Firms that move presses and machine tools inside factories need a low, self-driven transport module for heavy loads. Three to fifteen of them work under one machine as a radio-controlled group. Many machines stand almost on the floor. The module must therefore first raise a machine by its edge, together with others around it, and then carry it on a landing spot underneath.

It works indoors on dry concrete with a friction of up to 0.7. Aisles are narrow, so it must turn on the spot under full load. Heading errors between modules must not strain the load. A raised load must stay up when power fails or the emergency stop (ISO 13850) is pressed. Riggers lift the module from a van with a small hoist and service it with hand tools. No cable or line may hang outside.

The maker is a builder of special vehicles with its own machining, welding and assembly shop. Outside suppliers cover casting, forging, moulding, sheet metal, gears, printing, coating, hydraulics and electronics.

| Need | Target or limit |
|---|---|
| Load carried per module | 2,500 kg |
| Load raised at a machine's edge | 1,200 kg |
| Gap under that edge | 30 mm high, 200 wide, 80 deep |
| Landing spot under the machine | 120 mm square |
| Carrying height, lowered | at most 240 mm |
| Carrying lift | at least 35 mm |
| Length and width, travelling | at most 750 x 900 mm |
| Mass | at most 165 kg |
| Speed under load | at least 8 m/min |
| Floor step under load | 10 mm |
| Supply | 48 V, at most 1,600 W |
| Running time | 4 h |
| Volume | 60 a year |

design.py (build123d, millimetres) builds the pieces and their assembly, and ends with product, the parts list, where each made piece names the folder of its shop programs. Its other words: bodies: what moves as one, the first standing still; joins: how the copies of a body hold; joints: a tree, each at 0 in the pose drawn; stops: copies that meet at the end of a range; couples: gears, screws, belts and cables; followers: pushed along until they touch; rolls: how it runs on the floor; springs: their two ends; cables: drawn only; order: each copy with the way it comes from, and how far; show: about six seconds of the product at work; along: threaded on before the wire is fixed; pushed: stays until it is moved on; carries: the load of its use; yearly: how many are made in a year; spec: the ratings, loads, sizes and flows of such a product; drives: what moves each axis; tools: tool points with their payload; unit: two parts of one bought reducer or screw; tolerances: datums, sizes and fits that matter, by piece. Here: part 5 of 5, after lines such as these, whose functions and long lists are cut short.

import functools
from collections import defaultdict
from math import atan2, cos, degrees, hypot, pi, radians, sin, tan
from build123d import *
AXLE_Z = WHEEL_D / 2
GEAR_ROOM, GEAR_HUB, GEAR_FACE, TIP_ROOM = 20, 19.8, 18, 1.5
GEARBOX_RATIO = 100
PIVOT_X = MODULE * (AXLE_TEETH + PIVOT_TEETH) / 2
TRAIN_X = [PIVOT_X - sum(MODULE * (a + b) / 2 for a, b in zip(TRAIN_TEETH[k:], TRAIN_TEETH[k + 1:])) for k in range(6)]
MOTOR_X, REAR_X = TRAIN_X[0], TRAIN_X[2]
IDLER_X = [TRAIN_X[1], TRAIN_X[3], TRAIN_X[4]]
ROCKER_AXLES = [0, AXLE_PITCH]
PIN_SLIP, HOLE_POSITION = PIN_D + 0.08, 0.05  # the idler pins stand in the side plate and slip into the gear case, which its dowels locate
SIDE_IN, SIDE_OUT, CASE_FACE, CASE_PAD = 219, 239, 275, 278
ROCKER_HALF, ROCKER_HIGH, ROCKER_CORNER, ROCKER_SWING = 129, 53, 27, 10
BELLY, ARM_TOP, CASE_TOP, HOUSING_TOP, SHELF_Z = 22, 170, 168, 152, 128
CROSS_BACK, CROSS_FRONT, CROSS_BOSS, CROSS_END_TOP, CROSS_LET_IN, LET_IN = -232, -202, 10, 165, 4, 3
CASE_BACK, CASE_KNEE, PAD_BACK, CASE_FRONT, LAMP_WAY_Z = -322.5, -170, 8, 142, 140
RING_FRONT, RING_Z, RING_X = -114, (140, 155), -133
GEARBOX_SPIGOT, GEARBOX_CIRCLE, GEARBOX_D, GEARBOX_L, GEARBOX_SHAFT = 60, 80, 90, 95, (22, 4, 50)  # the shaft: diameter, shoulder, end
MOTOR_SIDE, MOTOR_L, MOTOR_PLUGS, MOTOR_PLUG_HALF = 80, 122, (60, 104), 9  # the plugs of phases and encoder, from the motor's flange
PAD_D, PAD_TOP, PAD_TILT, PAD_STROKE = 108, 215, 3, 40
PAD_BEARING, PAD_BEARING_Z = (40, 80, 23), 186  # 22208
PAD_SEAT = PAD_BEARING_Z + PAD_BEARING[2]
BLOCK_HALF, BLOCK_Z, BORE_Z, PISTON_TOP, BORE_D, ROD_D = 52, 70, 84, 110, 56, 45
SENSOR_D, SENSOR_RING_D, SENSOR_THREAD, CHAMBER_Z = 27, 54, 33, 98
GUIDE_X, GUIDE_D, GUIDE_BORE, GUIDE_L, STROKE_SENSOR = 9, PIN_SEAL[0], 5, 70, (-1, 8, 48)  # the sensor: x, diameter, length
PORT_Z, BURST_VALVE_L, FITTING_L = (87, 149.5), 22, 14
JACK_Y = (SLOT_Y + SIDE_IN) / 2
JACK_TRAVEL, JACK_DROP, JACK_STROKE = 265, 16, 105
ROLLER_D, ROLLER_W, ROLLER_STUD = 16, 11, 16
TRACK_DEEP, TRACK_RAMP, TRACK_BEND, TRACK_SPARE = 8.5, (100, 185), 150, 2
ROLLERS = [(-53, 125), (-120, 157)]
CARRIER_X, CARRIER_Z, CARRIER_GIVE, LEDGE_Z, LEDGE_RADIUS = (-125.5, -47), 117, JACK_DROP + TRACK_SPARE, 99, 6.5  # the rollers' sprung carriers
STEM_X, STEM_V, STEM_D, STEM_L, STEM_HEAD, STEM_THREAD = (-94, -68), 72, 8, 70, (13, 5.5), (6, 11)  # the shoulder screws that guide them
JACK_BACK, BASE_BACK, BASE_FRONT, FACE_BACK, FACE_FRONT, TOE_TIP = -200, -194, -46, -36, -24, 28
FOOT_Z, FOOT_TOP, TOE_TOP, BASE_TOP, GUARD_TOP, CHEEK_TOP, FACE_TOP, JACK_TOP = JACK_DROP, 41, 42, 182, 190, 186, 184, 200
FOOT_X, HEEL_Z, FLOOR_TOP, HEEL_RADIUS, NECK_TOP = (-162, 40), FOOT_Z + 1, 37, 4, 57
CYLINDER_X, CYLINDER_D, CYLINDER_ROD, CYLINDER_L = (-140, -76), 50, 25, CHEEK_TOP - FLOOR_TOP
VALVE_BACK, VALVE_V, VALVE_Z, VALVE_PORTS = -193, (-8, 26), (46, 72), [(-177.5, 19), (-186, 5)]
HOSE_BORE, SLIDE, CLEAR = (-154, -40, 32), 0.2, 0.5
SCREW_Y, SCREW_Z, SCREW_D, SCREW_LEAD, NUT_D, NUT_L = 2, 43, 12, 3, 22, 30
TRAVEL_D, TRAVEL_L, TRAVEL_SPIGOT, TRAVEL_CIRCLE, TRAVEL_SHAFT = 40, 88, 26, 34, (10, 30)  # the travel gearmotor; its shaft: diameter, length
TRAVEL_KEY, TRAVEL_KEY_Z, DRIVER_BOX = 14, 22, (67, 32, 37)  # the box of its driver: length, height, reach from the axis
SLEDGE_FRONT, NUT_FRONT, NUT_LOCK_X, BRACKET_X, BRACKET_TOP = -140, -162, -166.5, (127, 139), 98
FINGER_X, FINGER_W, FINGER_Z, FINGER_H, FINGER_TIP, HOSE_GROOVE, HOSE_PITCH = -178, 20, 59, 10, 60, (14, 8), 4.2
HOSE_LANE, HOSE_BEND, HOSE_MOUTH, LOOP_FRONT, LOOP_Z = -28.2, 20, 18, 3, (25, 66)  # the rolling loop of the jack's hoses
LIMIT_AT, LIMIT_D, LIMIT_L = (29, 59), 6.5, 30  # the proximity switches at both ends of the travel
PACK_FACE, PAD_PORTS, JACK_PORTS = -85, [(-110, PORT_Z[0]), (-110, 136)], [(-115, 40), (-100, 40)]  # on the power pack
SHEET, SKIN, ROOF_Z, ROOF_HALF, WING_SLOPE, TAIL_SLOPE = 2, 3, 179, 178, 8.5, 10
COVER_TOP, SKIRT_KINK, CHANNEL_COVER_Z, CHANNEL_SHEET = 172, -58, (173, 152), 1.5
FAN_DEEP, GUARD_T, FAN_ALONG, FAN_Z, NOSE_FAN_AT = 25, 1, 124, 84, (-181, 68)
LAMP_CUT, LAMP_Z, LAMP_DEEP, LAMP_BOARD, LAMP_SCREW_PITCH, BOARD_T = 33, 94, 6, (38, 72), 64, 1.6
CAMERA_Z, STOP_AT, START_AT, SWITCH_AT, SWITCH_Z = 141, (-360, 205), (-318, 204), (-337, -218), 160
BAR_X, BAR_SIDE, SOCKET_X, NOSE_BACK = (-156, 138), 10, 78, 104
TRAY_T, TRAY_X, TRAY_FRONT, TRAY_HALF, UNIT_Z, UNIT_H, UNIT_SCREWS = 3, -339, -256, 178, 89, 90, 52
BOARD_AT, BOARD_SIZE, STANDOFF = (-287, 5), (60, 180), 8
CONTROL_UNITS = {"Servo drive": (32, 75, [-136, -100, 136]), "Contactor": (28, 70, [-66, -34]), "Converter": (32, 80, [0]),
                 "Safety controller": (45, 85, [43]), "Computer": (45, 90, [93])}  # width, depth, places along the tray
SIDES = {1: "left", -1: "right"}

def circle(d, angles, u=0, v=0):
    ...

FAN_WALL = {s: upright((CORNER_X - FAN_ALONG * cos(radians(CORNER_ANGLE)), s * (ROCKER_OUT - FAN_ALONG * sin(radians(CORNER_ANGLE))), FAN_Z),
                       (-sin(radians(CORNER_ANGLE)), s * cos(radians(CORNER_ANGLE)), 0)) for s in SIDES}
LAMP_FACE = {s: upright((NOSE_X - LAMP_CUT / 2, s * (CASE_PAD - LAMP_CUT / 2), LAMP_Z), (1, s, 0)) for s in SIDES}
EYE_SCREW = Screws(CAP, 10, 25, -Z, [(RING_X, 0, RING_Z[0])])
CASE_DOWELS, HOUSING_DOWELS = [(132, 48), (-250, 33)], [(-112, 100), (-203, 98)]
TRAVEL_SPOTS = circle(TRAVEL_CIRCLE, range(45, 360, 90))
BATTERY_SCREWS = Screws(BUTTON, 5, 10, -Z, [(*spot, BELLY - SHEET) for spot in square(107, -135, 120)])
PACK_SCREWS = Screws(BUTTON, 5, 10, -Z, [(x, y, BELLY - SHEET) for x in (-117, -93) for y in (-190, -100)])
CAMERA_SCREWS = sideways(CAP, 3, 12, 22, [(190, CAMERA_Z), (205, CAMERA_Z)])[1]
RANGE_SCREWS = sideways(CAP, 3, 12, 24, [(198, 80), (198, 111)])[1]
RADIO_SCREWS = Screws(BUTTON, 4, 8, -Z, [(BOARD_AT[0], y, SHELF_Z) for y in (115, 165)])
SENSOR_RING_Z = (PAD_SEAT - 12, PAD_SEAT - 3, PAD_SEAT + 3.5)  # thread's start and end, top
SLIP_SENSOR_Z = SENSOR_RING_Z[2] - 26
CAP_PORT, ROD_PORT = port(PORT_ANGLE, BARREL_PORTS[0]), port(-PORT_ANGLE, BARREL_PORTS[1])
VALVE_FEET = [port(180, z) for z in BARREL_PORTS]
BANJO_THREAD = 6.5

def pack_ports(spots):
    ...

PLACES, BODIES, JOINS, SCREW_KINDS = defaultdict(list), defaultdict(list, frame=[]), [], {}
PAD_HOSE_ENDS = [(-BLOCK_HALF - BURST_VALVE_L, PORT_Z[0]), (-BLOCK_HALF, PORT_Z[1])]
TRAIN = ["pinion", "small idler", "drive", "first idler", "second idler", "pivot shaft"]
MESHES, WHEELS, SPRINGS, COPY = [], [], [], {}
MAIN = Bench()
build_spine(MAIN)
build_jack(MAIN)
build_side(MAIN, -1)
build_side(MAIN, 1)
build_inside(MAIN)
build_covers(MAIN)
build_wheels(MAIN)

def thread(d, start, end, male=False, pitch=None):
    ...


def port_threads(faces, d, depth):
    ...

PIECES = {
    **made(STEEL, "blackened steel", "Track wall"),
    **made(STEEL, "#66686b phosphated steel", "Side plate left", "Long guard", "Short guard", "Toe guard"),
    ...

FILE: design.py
THREADS = {
    "Gearbox": [thread(6, (u, v, 0), (u, v, -14)) for u, v in circle(GEARBOX_CIRCLE, range(45, 360, 90))],
    "Travel motor": [thread(4, (u, v, 0), (u, v, -7)) for u, v in TRAVEL_SPOTS],
    "Cylinder barrel": [thread(8, (0, 0, 0), (0, 0, 12)), *port_threads((CAP_PORT, ROD_PORT, *VALVE_FEET), 8, BANJO_THREAD)],
    "Banjo bolt": [thread(8, (0, 0, 0), (0, 0, 1 - BANJO_THREAD), True, 1)],
    "Holding valve": port_threads([Pos(x, JACK_Y + v, VALVE_Z[1]) for x, v in VALVE_PORTS], 10, 10),
    "Burst valve": [thread(10, (0, 0, 0), (0, 0, -8), True, 1), *port_threads([Pos(0, 0, BURST_VALVE_L)], 10, 10)],
    "Slim fitting": [thread(6, (0, 0, 0), (0, 0, -8), True)],
    "Power pack": [*PACK_SCREWS.threads(SHEET), *port_threads(pack_ports(PAD_PORTS), 10, 10), *port_threads(pack_ports(JACK_PORTS), 6, 10)],
    "Cylinder rod": [thread(8, (0, 0, CYLINDER_L), (0, 0, CYLINDER_L - 14))],
    "Cam follower": [thread(6, (0, 0, -ROLLER_STUD / 2), (0, 0, -ROLLER_STUD), True)],
    "Shoulder screw": [thread(STEM_THREAD[0], (0, 0, 0), (0, 0, -STEM_THREAD[1]), True)],
    "Hose fitting": [thread(10, (0, 0, 0), (0, 0, -8), True, 1)],
    "Battery": BATTERY_SCREWS.threads(SHEET), "Radio": RADIO_SCREWS.threads(TRAY_T),
    "Camera": CAMERA_SCREWS.threads(7.5), "Range sensor": RANGE_SCREWS.threads(6.5), "Eye block": EYE_SCREW.threads(RING_Z[1] - RING_Z[0]),
    **{name: [thread(4, (0, 0, k * UNIT_SCREWS / 2), (-10, 0, k * UNIT_SCREWS / 2)) for k in (-1, 1)] for name in CONTROL_UNITS},
    **{name: [thread(22, (0, 0, 0), (0, 0, -12), True, 1)] for name in ("Stop button", "Switch plate", "Charge socket")},
    **{name: [thread(22, (0, 0, 0), (0, 0, -11), pitch=1)] for name in ("Stop contacts", "Switch contacts")},
    "Start button": [thread(16, (0, 0, 0), (0, 0, -14), True, 1)],
    **{name: [thread(d, (0, 0, 0), (0, 0, -3), pitch=1)] for name, d in (("Start button nut", 16), ("Socket nut", 22))},
    "Ram": [thread(SENSOR_THREAD, (0, 0, PAD_SEAT - 0.5), (0, 0, PAD_SEAT - 14.5), pitch=1.5)],
    "Sensor ring": [thread(SENSOR_THREAD, (0, 0, SENSOR_RING_Z[0]), (0, 0, SENSOR_RING_Z[1]), True, 1.5)],
}
for name, threads in THREADS.items():
    PIECES[name]["threads"] = threads
for name in ("Piston band", "Rod band"):
    PIECES[name]["flexible"] = True


def in_position(face, inward, pin_depth):
    """The joint face at that y between side plate and gear case; its first dowel and the idler pins' seats are finished in one set-up."""
    dowel, *pins = [(x, face + inward * depth, z) for x, z, depth in [(*CASE_DOWELS[0], 4), *[(x, AXLE_Z, pin_depth) for x in IDLER_X]]]
    return {"general": "ISO 2768-mK", "datums": [(PIVOT_X - 30, face, AXLE_Z + 46), dowel],
            "features": [{"at": point, "size": "H7", "position": HOLE_POSITION} for point in (dowel, *pins)]}


TOLERANCES = {
    **{f"Side plate {side}": in_position(s * SIDE_OUT, -s, 4) for s, side in SIDES.items()},
    **{f"Gear case {side}": in_position(s * SIDE_OUT, s, GEAR_ROOM + 4) for s, side in SIDES.items()},
    "together": [["Side plate left", "Cross plate"]],  # the two dowels of the left arm
}


def hinge(name, on, x, s, **more):
    return {"name": name, "type": "hinge", "on": on, "moves": name, "at": (x, s * SIDE_OUT, AXLE_Z), "axis": (0, 1, 0), **more}


def slide(name, on, moves, at, axis, travel, **more):
    return {"name": name, "type": "slide", "on": on, "moves": moves, "at": at, "axis": axis, "range": travel, **more}


JOINTS = [
    *[hinge(f"{side} {name}", "frame", x, s) for s, side in SIDES.items() for name, x in zip([*TRAIN, "rotor"], [*TRAIN_X, MOTOR_X])],
    *[hinge(f"{side} rocker", "frame", PIVOT_X, s, range=[-ROCKER_SWING, ROCKER_SWING], holds_by="load") for s, side in SIDES.items()],
    *[hinge(f"{side} {name} wheel", f"{side} rocker", x, s) for s, side in SIDES.items() for name, x in zip(("middle", "front"), ROCKER_AXLES)],
    slide("pad lift", "frame", "ram", (0, 0, BORE_Z), (0, 0, 1), [0, PAD_STROKE]),
    {"name": "pad", "type": "ball", "on": "ram", "moves": "pad", "at": (0, 0, PAD_BEARING_Z + PAD_BEARING[2] / 2), "axis": (0, 0, 1), "holds_by": "load",
     "range": {"tilt": [-PAD_TILT, PAD_TILT], "lean": [-PAD_TILT, PAD_TILT], "turn": [-180, 180]}},
    slide("jack travel", "frame", "sledge", (NUT_FRONT, SCREW_Y, SCREW_Z), (1, 0, 0), [0, JACK_TRAVEL]),
    {"name": "lead screw", "type": "hinge", "on": "frame", "moves": "lead screw", "at": (0, SCREW_Y, SCREW_Z), "axis": (1, 0, 0)},
    slide("jack settle", "sledge", "jack", (FINGER_X, JACK_Y, FINGER_Z), (0, 0, 1), [-JACK_DROP, 0.3]),
    *[slide(f"{side} carrier", "jack", f"{side} carrier", (STEM_X[0], JACK_Y + s * STEM_V, CARRIER_Z), (0, 0, 1), [0, CARRIER_GIVE], after={"jack travel": JACK_TRAVEL})
      for s, side in SIDES.items()],
    slide("mast lift", "jack", "mast", (CYLINDER_X[0], JACK_Y, FOOT_TOP), (0, 0, 1), [0, JACK_STROKE]),
    slide("toe lift", "mast", "toe", (CYLINDER_X[1], JACK_Y, FLOOR_TOP), (0, 0, 1), [0, JACK_STROKE]),
]


def run(d, finish, cores, *corners):
    """A cable along straight legs with bends of three diameters, a hose with its own; a body's name among the corners holds for those after it."""
    body, points, bend = "frame", [], 3 * d + 0.2 if cores else HOSE_BEND
    for corner in corners:
        body = corner if isinstance(corner, str) else body
        points += [] if isinstance(corner, str) else [(body, Vector(corner))]
    ways = [(b - a).normalized() for (_, a), (_, b) in zip(points, points[1:])]
    through = [(*points[0], ways[0])]
    for (body, point), a, b in zip(points[1:], ways, ways[1:]):
        reach = bend * tan(radians(a.get_angle(b)) / 2)
        through += [(body, point - a * reach, a), (body, point + b * reach, b)] if reach > 0.01 else [(body, point, a)]
    through.append((*points[-1], ways[-1]))
    through = [[body, [round(c, 2) for c in point], [round(c, 3) for c in way]] for body, point, way in through]
    return {"d": d, "finish": finish, "through": through, **({"cores": cores} if cores else {})}


TERMINAL_Z, BOARD_TOP = UNIT_Z + UNIT_H / 2 - 2, SHELF_Z + STANDOFF + BOARD_T
RIGHT_DRIVE, PUMP_DRIVE, LEFT_DRIVE, FIRST_RELAY, SECOND_RELAY, CONVERTER, SAFETY, COMPUTER = [y for *_, row in CONTROL_UNITS.values() for y in row]
BOARD_PLUGS = {"supply": (-22, -12), "bus": (-22, 68), "left fan": (-22, 52), "right fan": (-22, -68), "right lamp": (22, -72), "nose fan": (22, -60),
               "valves": (22, -30), "left lamp": (22, 72), "stop loop": (-22, -42), "out switch": (22, -47),
               "home switch": (22, 57), "pressure": (22, 23), "jack strokes": (22, 40)}
POWER, RETURN, CHARGE = (4.5, "red rubber", 1), (4.5, "black rubber", 1), (6.5, "grey rubber", 2)
WHEEL_MOTOR, PUMP_MOTOR, ENCODER, SIGNAL, HOSE = (8, "orange rubber", 3), (7, "orange rubber", 3), (5, "green rubber", 10), (3, "grey rubber", 4), (5, "black rubber", None)
VALVE_LEAD, STOP_LOOP, COILED, TRAVEL_SUPPLY = (4, "grey rubber", 4), (4, "yellow rubber", 2), (2.4, "grey rubber", 4), (4.5, "orange rubber", 2)
RETURN_X = -363.5
DRIVER_Y, DRIVER_TOP = SCREW_Y - (TRAVEL_D / 2 + DRIVER_BOX[2]) / 2, SCREW_Z + DRIVER_BOX[1] / 2


def terminal(x, y, z=146):
    """The last two corners of a cable that drops onto a control unit."""
    return (x, y, z), (x, y, TERMINAL_Z)


def link(kind, x, start, end, z=146):
    return run(*kind, *terminal(x, start, z)[::-1], *terminal(x, end, z))


def plug(name, z=154):
    x, y = BOARD_AT[0] + BOARD_PLUGS[name][0], BOARD_AT[1] + BOARD_PLUGS[name][1]
    return (x, y, z), (x, y, BOARD_TOP)


def bay_lane(y, z):
    """Over the rib and the power pack, and through the cross plate."""
    return (30, y, z), (CROSS_BACK - 10, y, z)


def side_cables(s):
    """The motor's two cables pass under the tray and round its end, into the side of their drive."""
    side, lamp, groove = SIDES[s], LAMP_FACE[s], s * (SIDE_OUT + 3.25)
    fan = [FAN_WALL[s].from_local_coords((-s * u, v, -15)) for u, v in ((46, 16), (58, 16), (58, 58))]
    phases, encoder = [(MOTOR_X - MOTOR_PLUG_HALF, s * (SIDE_IN - GEARBOX_L - back), 120) for back in MOTOR_PLUGS]
    bight, drive = s * (TRAY_HALF + 8), s * (LEFT_DRIVE + CONTROL_UNITS["Servo drive"][0] / 2)
    return [run(*WHEEL_MOTOR, phases, (-321.5, phases[1], 120), (-321.5, bight, 120), (-370.5, bight, 120), (-370.5, drive, 120)),
            run(*ENCODER, encoder, (-330.8, encoder[1], 120), (-330.8, bight, 106), (-362, bight, 106), (-362, drive, 106)),
            run(*SIGNAL, lamp.from_local_coords((0, 0, -LAMP_DEEP)), (196, s * 243, LAMP_Z), (170, groove, LAMP_Z), (170, groove, LAMP_WAY_Z), (-256, groove, LAMP_WAY_Z),
                (-256, s * 190, 158), *plug(f"{side} lamp", 158)),
            run(*SIGNAL, *fan, (-292, s * 266, 150), (-292, s * 190, 158), *plug(f"{side} fan", 158))]


def jack_line(k, x, down):
    """The corners of the front hose (k = 1), the sensors' lead (0) or the rear hose (-1), from the spine's window on.

    They roll along the channel in a loop, lie in the sledge's finger, and arch over inside the jack, with slack for the mast's stroke.
    """
    lane, groove, (low, high), port, arch = HOSE_LANE + k * HOSE_PITCH, FINGER_X + k * HOSE_PITCH, LOOP_Z, JACK_PORTS[0][0] + 7.5 * (1 - k), 156
    return [(port, lane, JACK_PORTS[0][1]), (-60, lane, low), (LOOP_FRONT, lane, low), (LOOP_FRONT, lane, high), "sledge", (groove, lane, FINGER_Z), (groove, FINGER_TIP, FINGER_Z),
            "jack", (x, JACK_Y - 36, FINGER_Z), (x, JACK_Y - 36, arch), "mast", (x, JACK_Y + down, arch)]


def coil(radius, low, high, turns):
    """The corners of a coiled cord round the ram's axis, from the guide pin up; its upper half rises with the ram."""
    count = 6 * turns
    corners = [(*circle(2 * radius / cos(radians(30)), [60 * k])[0], low + (high - low) * k / count) for k in range(1, count + 1)]
    return [*corners[:count // 2], "ram", *corners[count // 2:]]


# Oil: the pump's direction raises or lowers. Two seat valves hold the pad (relief at 130 bar) and the jack (200 bar) without current; the third lowers a load slowly.
#   If a hose fails, the burst valve in the pad's port and the holding valve on the jack's cylinders keep the load up.
#   1,200 kg on the toe take 135 to 155 bar at full stroke, with the friction of the gibs.
# Air: the nose fan blows in over battery and power pack; the tail fans draw past the motors and drives, and blow out.
# Supply rails
#   48 V, 50 A fuse: battery > two-pole main switch > two contactors in series > three servo drives (left and right limited to 21 A; pump, which runs at a standstill, to 13 A).
#   From the pump drive's terminals, through a 5 A in-line fuse and 2 x 0.75 mm2, it feeds the travel motor's built-in driver (3 A; 4.5 A at the peak, at reduced speed).
#   Red and black leads of 6 mm2; the black one returns from the drives and the converter to the switch.
#   Charging, 2 x 1.5 mm2: capped socket > the battery's own 10 A fuse and blocking diode, so that the socket is dead without a charger.
#   24 V, 6 A: converter, fed ahead of the contactors > safety controller, computer, and the interface board's logic, sensors, lamps and fans.
#   Switched 24 V, 4 A: interface board > yellow stop loop through the auxiliary contacts of both contactors > all three valves.
#   Wheel motors: phases in the orange cable (3 x 2.5 mm2), encoder and brake in the green one, each to its own drive. Pump motor: likewise (3 x 1.5 mm2) to the third drive.
#   Travel motor: its encoder is read by its own driver; CAN and safe torque off are looped on from the pump drive in a grey cable.
#   Safety controller: stop button (two channels), start button and radio in; both contactor coils, and safe torque off to each drive, out.
#   The stop button thus cuts all three servo drives, the travel motor and the valves, which shut.
#   Interface board: both limit switches of the jack's travel; three valves, pressure sensor, the jack's two stroke sensors; lamps, fans; RS-485 to the computer.
#   Computer: camera, range sensor, slip sensor with the pad's stroke sensor; CAN to each drive.
CABLES = [
    *[run(*kind, (60, y - 45, 153), (45, y - 45, 153), (-20, y, 153), (CROSS_BACK - 8, y, 153), (-296, SWITCH_AT[1] + v, 146), (SWITCH_AT[0] + 14.7, SWITCH_AT[1] + v, 146))
      for kind, y, v in ((POWER, -98, -3), (RETURN, -93, 3))],
    run(*POWER, (SWITCH_AT[0], SWITCH_AT[1] + 15, 150), (SWITCH_AT[0], -100, 150), *terminal(-368, FIRST_RELAY - 6, 150)),
    run(*RETURN, (SWITCH_AT[0] - 6, SWITCH_AT[1] + 13.7, 151), (SWITCH_AT[0] - 6, -180, 151), *terminal(RETURN_X, RIGHT_DRIVE - 10, 151)),
    *[link(RETURN, RETURN_X, start, end, 151) for start, end in ((RIGHT_DRIVE, PUMP_DRIVE), (PUMP_DRIVE + 8, CONVERTER - 4), (CONVERTER + 4, LEFT_DRIVE))],
    run(*CHARGE, (SOCKET_X, 0, CHANNEL_COVER_Z[1] - 26), (SOCKET_X, 0, 105), (128, -18, 105), (155, -18, 146), (155, -145, 148), (100, -145, 153)),
    link(POWER, -386, FIRST_RELAY, SECOND_RELAY), link(POWER, -368, SECOND_RELAY + 6, LEFT_DRIVE - 8), link(POWER, -374, SECOND_RELAY - 6, PUMP_DRIVE + 6),
    link(POWER, -368, PUMP_DRIVE - 4, RIGHT_DRIVE + 4), link(POWER, -380, FIRST_RELAY + 6, CONVERTER - 6),
    link(SIGNAL, -386, CONVERTER + 6, SAFETY - 12), link(SIGNAL, -391, CONVERTER + 6, COMPUTER - 12),
    # contactor coils, safe torque off, CAN, and the safety controller's report to the computer
    link(SIGNAL, -395, SECOND_RELAY + 6, SAFETY - 6), link(SIGNAL, -399, FIRST_RELAY, SAFETY),
    *[link(SIGNAL, -402, start, end, 142) for start, end in ((RIGHT_DRIVE, PUMP_DRIVE - 6), (PUMP_DRIVE + 6, SAFETY + 6), (SAFETY + 12, LEFT_DRIVE - 6))],
    *[link(SIGNAL, -405, start, end) for start, end in ((RIGHT_DRIVE, PUMP_DRIVE - 6), (PUMP_DRIVE + 6, COMPUTER), (COMPUTER + 12, LEFT_DRIVE - 6))],
    link(SIGNAL, -399, SAFETY + 12, COMPUTER - 6),
    run(*STOP_LOOP, *terminal(-391, SECOND_RELAY, 150)[::-1], *plug("stop loop", 152)), link(STOP_LOOP, -391, FIRST_RELAY, SECOND_RELAY - 6),
    run(*SIGNAL, *terminal(-374, CONVERTER + 3, 152)[::-1], *plug("supply", 152)),
    run(*SIGNAL, *terminal(-374, COMPUTER - 14, 152)[::-1], *plug("bus", 152)),
    run(*SIGNAL, (STOP_AT[0] + 3, STOP_AT[1] - 14.5, 146), (-351, 165, 142), (-351, 80, 142), *terminal(-374, SAFETY + 14, 142)),
    run(*SIGNAL, (START_AT[0] + 3.5, START_AT[1] - 6.5, 146), (-345, 165, 142), (-345, 70, 142), *terminal(-374, SAFETY + 4, 142)),
    run(*SIGNAL, (BOARD_AT[0] - 26, 120, 149), (-357, 120, 149), (-357, 60, 152), *terminal(-380, SAFETY + 8, 152)),
    *side_cables(1), *side_cables(-1),
    run(*PUMP_MOTOR, (-180, -150, 117), (-180, -150, 147.5), (-300, -150, 147.5), (-330, -112, 147.5), (-372, -110, 147.5), (-390, -110, TERMINAL_Z)),
    run(*ENCODER, (-190, -138, 115), (-190, -138, 140), (-300, -138, 140), (-326, -104, 147.5), *terminal(-396, PUMP_DRIVE, 147.5)),
    run(*VALVE_LEAD, (-125, -112, 140), (CROSS_BACK - 14, -112, 140), (CROSS_BACK - 14, -50, 151), *plug("valves", 151)),
    run(*SIGNAL, (-125, -120, 140), (CROSS_BACK - 19, -120, 140), (CROSS_BACK - 19, 0, 148), *plug("pressure", 148)),
    run(*TRAVEL_SUPPLY, (166, DRIVER_Y, DRIVER_TOP), (166, DRIVER_Y, 75), (145, -30, 105), (145, -30, 146), (145, -88, 146), *bay_lane(-88, 149.5), (-300, -94, 153),
        (-345, -94, 156), *terminal(-386, PUMP_DRIVE + 6, 151)),
    run(*SIGNAL, (185, DRIVER_Y, DRIVER_TOP), (185, DRIVER_Y, 90), (170, DRIVER_Y, 120), (170, DRIVER_Y, 157), (170, -88, 157), *bay_lane(-88, 158), (-270, -89, 162),
        (-315, -89, 162), (-345, -89, 156), *terminal(-397, PUMP_DRIVE + 11, 149)),
    run(*SIGNAL, (BRACKET_X[0] - 1 + LIMIT_L, *LIMIT_AT), (173, *LIMIT_AT), (173, 8, 110), (173, 8, 152), (173, -84, 152), *bay_lane(-84, 157.5), *plug("out switch", 157.5)),
    run(*SIGNAL, (CROSS_FRONT - CLEAR - LIMIT_L, *LIMIT_AT), (CROSS_BACK - 11, *LIMIT_AT), (CROSS_BACK - 11, LIMIT_AT[0], 154), *plug("home switch")),
    run(*SIGNAL, (217, NOSE_FAN_AT[0], NOSE_FAN_AT[1] + 30), (217, NOSE_FAN_AT[0], 150), (120, -88, 154), *bay_lane(-88, 154), *plug("nose fan")),
    run(*SIGNAL, (183, 0, CAMERA_Z + 10), (158, 0, CAMERA_Z + 10), (158, -84, 151), *bay_lane(-84, 150), (-331, -84, 156), (-331, 60, 156), *terminal(-386, COMPUTER - 4, 151)),
    run(*SIGNAL, (190, 9, 95), (150, 9, 95), (150, 9, 155), (150, -84, 155), *bay_lane(-84, 154), (-335, -84, 156), (-335, 60, 156), *terminal(-380, COMPUTER + 2, 151)),
    # The pad's lead is clipped under its cylinder, goes up through the hollow guide pin and is coiled inside the ram.
    run(*COILED, *terminal(-374, COMPUTER + 8, 151)[::-1], (-327, 70, 156), (-327, -80, 156), (CROSS_BACK - 10, -80, 154), (-88, -72, 154), (-88, -66, 105), (-88, -16, 105),
        (-60, -16, BLOCK_Z - 4), (GUIDE_X, 0, BLOCK_Z - 4), (GUIDE_X, 0, BLOCK_Z + GUIDE_L + 8), *coil(9, 152, 176, 3), (7, 7, SLIP_SENSOR_Z)),
    run(*COILED, "ram", (STROKE_SENSOR[0], 0, CHAMBER_Z + STROKE_SENSOR[2]), (STROKE_SENSOR[0], 0, SLIP_SENSOR_Z)),
    *[run(*HOSE, (x, PACK_FACE + FITTING_L, z), (x, 0, end_z), (end_x - FITTING_L, 0, end_z)) for (x, z), (end_x, end_z) in zip(PAD_PORTS, PAD_HOSE_ENDS)],
    *[run(*HOSE, (port, PACK_FACE + FITTING_L, z), *jack_line(k, x, v), (x, JACK_Y + v, VALVE_Z[1] + FITTING_L)) for k, (port, z), (x, v) in zip((1, -1), JACK_PORTS, VALVE_PORTS)],
    run(*SIGNAL, *plug("jack strokes", 150)[::-1], (CROSS_BACK - 6, 20, 150), (CROSS_BACK - 6, -79.5, 150), (CROSS_FRONT + 6, -79.5, 150), (-130, -66, 150), (-130, -63, 80), (-107.5, -63, 40),
        *jack_line(0, -182, -14), (-182, JACK_Y - 14, 84), (-160, JACK_Y - 31, 84), (-138, JACK_Y - 31, 84), (-124, JACK_Y - 25, 84)),
    run(*SIGNAL, "mast", (-119, JACK_Y - 22, 110), (-97, JACK_Y - 22, 110)),
]
RAMP_HEAD, RAMP_FOOT = [x - ROLLERS[0][0] for x in TRACK_RAMP]


def drive_under(travel, give, seconds=0.3):
    """The module rolls on, while the loaded jack stands still."""
    return {"move": {"jack travel": travel, "roll": JACK_TRAVEL - travel, **{f"{side} carrier": give for side in SIDES.values()}}, "seconds": seconds, "steady": True}


product = {
    "name": "Swarm transport module, 2.5 t",
    "yearly": 60,
    "pieces": PIECES,
    "bodies": dict(BODIES),
    "joins": JOINS,
    "joints": JOINTS,
    "stops": [{"joint": "pad lift", "at": PAD_STROKE, "between": ["Ram-1", "Gland-1"]}, {"joint": "pad lift", "at": 0, "between": ["Ram-1", "Pad cylinder-1"]},
              *[{"joint": f"{side} carrier", "at": CARRIER_GIVE, "between": [COPY[f"{side} stop washer"], f"Base cheek {side}-1"]} for side in SIDES.values()],
              *[{"joint": f"{side} rocker", "at": k * ROCKER_SWING, "between": [COPY[f"{side} rocker"], stop]} for side in SIDES.values() for k, stop in zip((1, -1), COPY[f"{side} stops"])]],
    "couples": [*[{"follows": follower, "drive": driver, "ratio": ratio, "between": gears} for follower, driver, ratio, *gears in MESHES],
                *[{"follows": f"{side} rotor", "drive": f"{side} pinion", "ratio": GEARBOX_RATIO, "between": COPY[f"{side} gearbox"], "unit": True} for side in SIDES.values()],
                {"follows": "lead screw", "drive": "jack travel", "ratio": -360 / SCREW_LEAD, "between": ["Lead screw-1", "Lead nut-1"], "unit": True}],
    "followers": [{"joint": "jack settle", "between": ["Cam follower-1", "Side plate left-1"], "pushed": True}],
    "springs": SPRINGS,
    "rolls": {"along": [1, 0, 0], "wheels": WHEELS},
    # Jack travel: the greased screw (45%) and the sledge's friction on its rod (18% more) turn 1 N m into 800 N at the finger, and 300 rpm into 15 mm/s.
    #   That is toward the tail, up the ramps, through the nut's shoulder and the thrust bearing; outward, downhill, the driver limits it to 600 N.
    "drives": [*[{"joint": f"{side} drive", "by": COPY[f"{side} motor"], "rated": 250, "peak": 320, "speed": 120, "brake": True} for side in SIDES.values()],
               {"joint": "pad lift", "by": ["Pad cylinder-1", "Ram-1"], "rated": 27000, "peak": 30000, "speed": 3, "brake": True},
               {"joint": "jack travel", "by": ["Travel motor-1", "Travel shaft-1"], "rated": 2400, "peak": 5500, "speed": 15, "brake": True},
               {"joint": "mast lift", "by": COPY["mast cylinder"], "rated": 20000, "peak": 25000, "speed": 10, "brake": True},
               {"joint": "toe lift", "by": COPY["toe cylinder"], "rated": 20000, "peak": 25000, "speed": 10, "brake": True}],
    # The toe raises a low machine to 236. Its load stands on the floor through the jack's foot, while wheels and lead screw run in step and bring the pad under it.
    "tools": [{"on": "Pad plate-1", "at": (0, 0, PAD_TOP), "payload_kg": 2500},
              {"on": "Toe plate-1", "at": ((FACE_FRONT + TOE_TIP) / 2, JACK_Y, TOE_TOP), "payload_kg": 1200}],
    "carries": [{"on": ["Pad plate-1"], "newtons": 24500}],
    "tolerances": TOLERANCES,
    "cables": CABLES,
    "order": MAIN.steps,
    "show": [{"light": True, "seconds": 0.2}, {"move": {"jack travel": JACK_TRAVEL}, "seconds": 1}, {"move": {"mast lift": JACK_STROKE, "toe lift": JACK_STROKE}, "seconds": 1},
             drive_under(RAMP_FOOT, 0), drive_under(RAMP_HEAD, JACK_DROP - 1), drive_under(0, JACK_DROP, 0.7), {"move": {"pad lift": PAD_STROKE}, "seconds": 0.6},
             {"move": {"mast lift": 0, "toe lift": 0, **{f"{side} carrier": 0 for side in SIDES.values()}}, "seconds": 1, "steady": True},
             {"move": {"roll": JACK_TRAVEL + 200, "pad.turn": 90}, "seconds": 1.2}],
    "spec": {"grams": 130000, "volts": 48, "watts": 1600, "run_hours": 4, "loads": [{"in": "Pad cylinder-1", "bar": 130}],
             "flows": [{"of": "oil", "bar": 130, "in": (PAD_HOSE_ENDS[0][0] - FITTING_L + 1, 0, PORT_Z[0]), "out": (4 - BORE_D / 2, 0, BORE_Z + 2), "bore": 2}]},
}
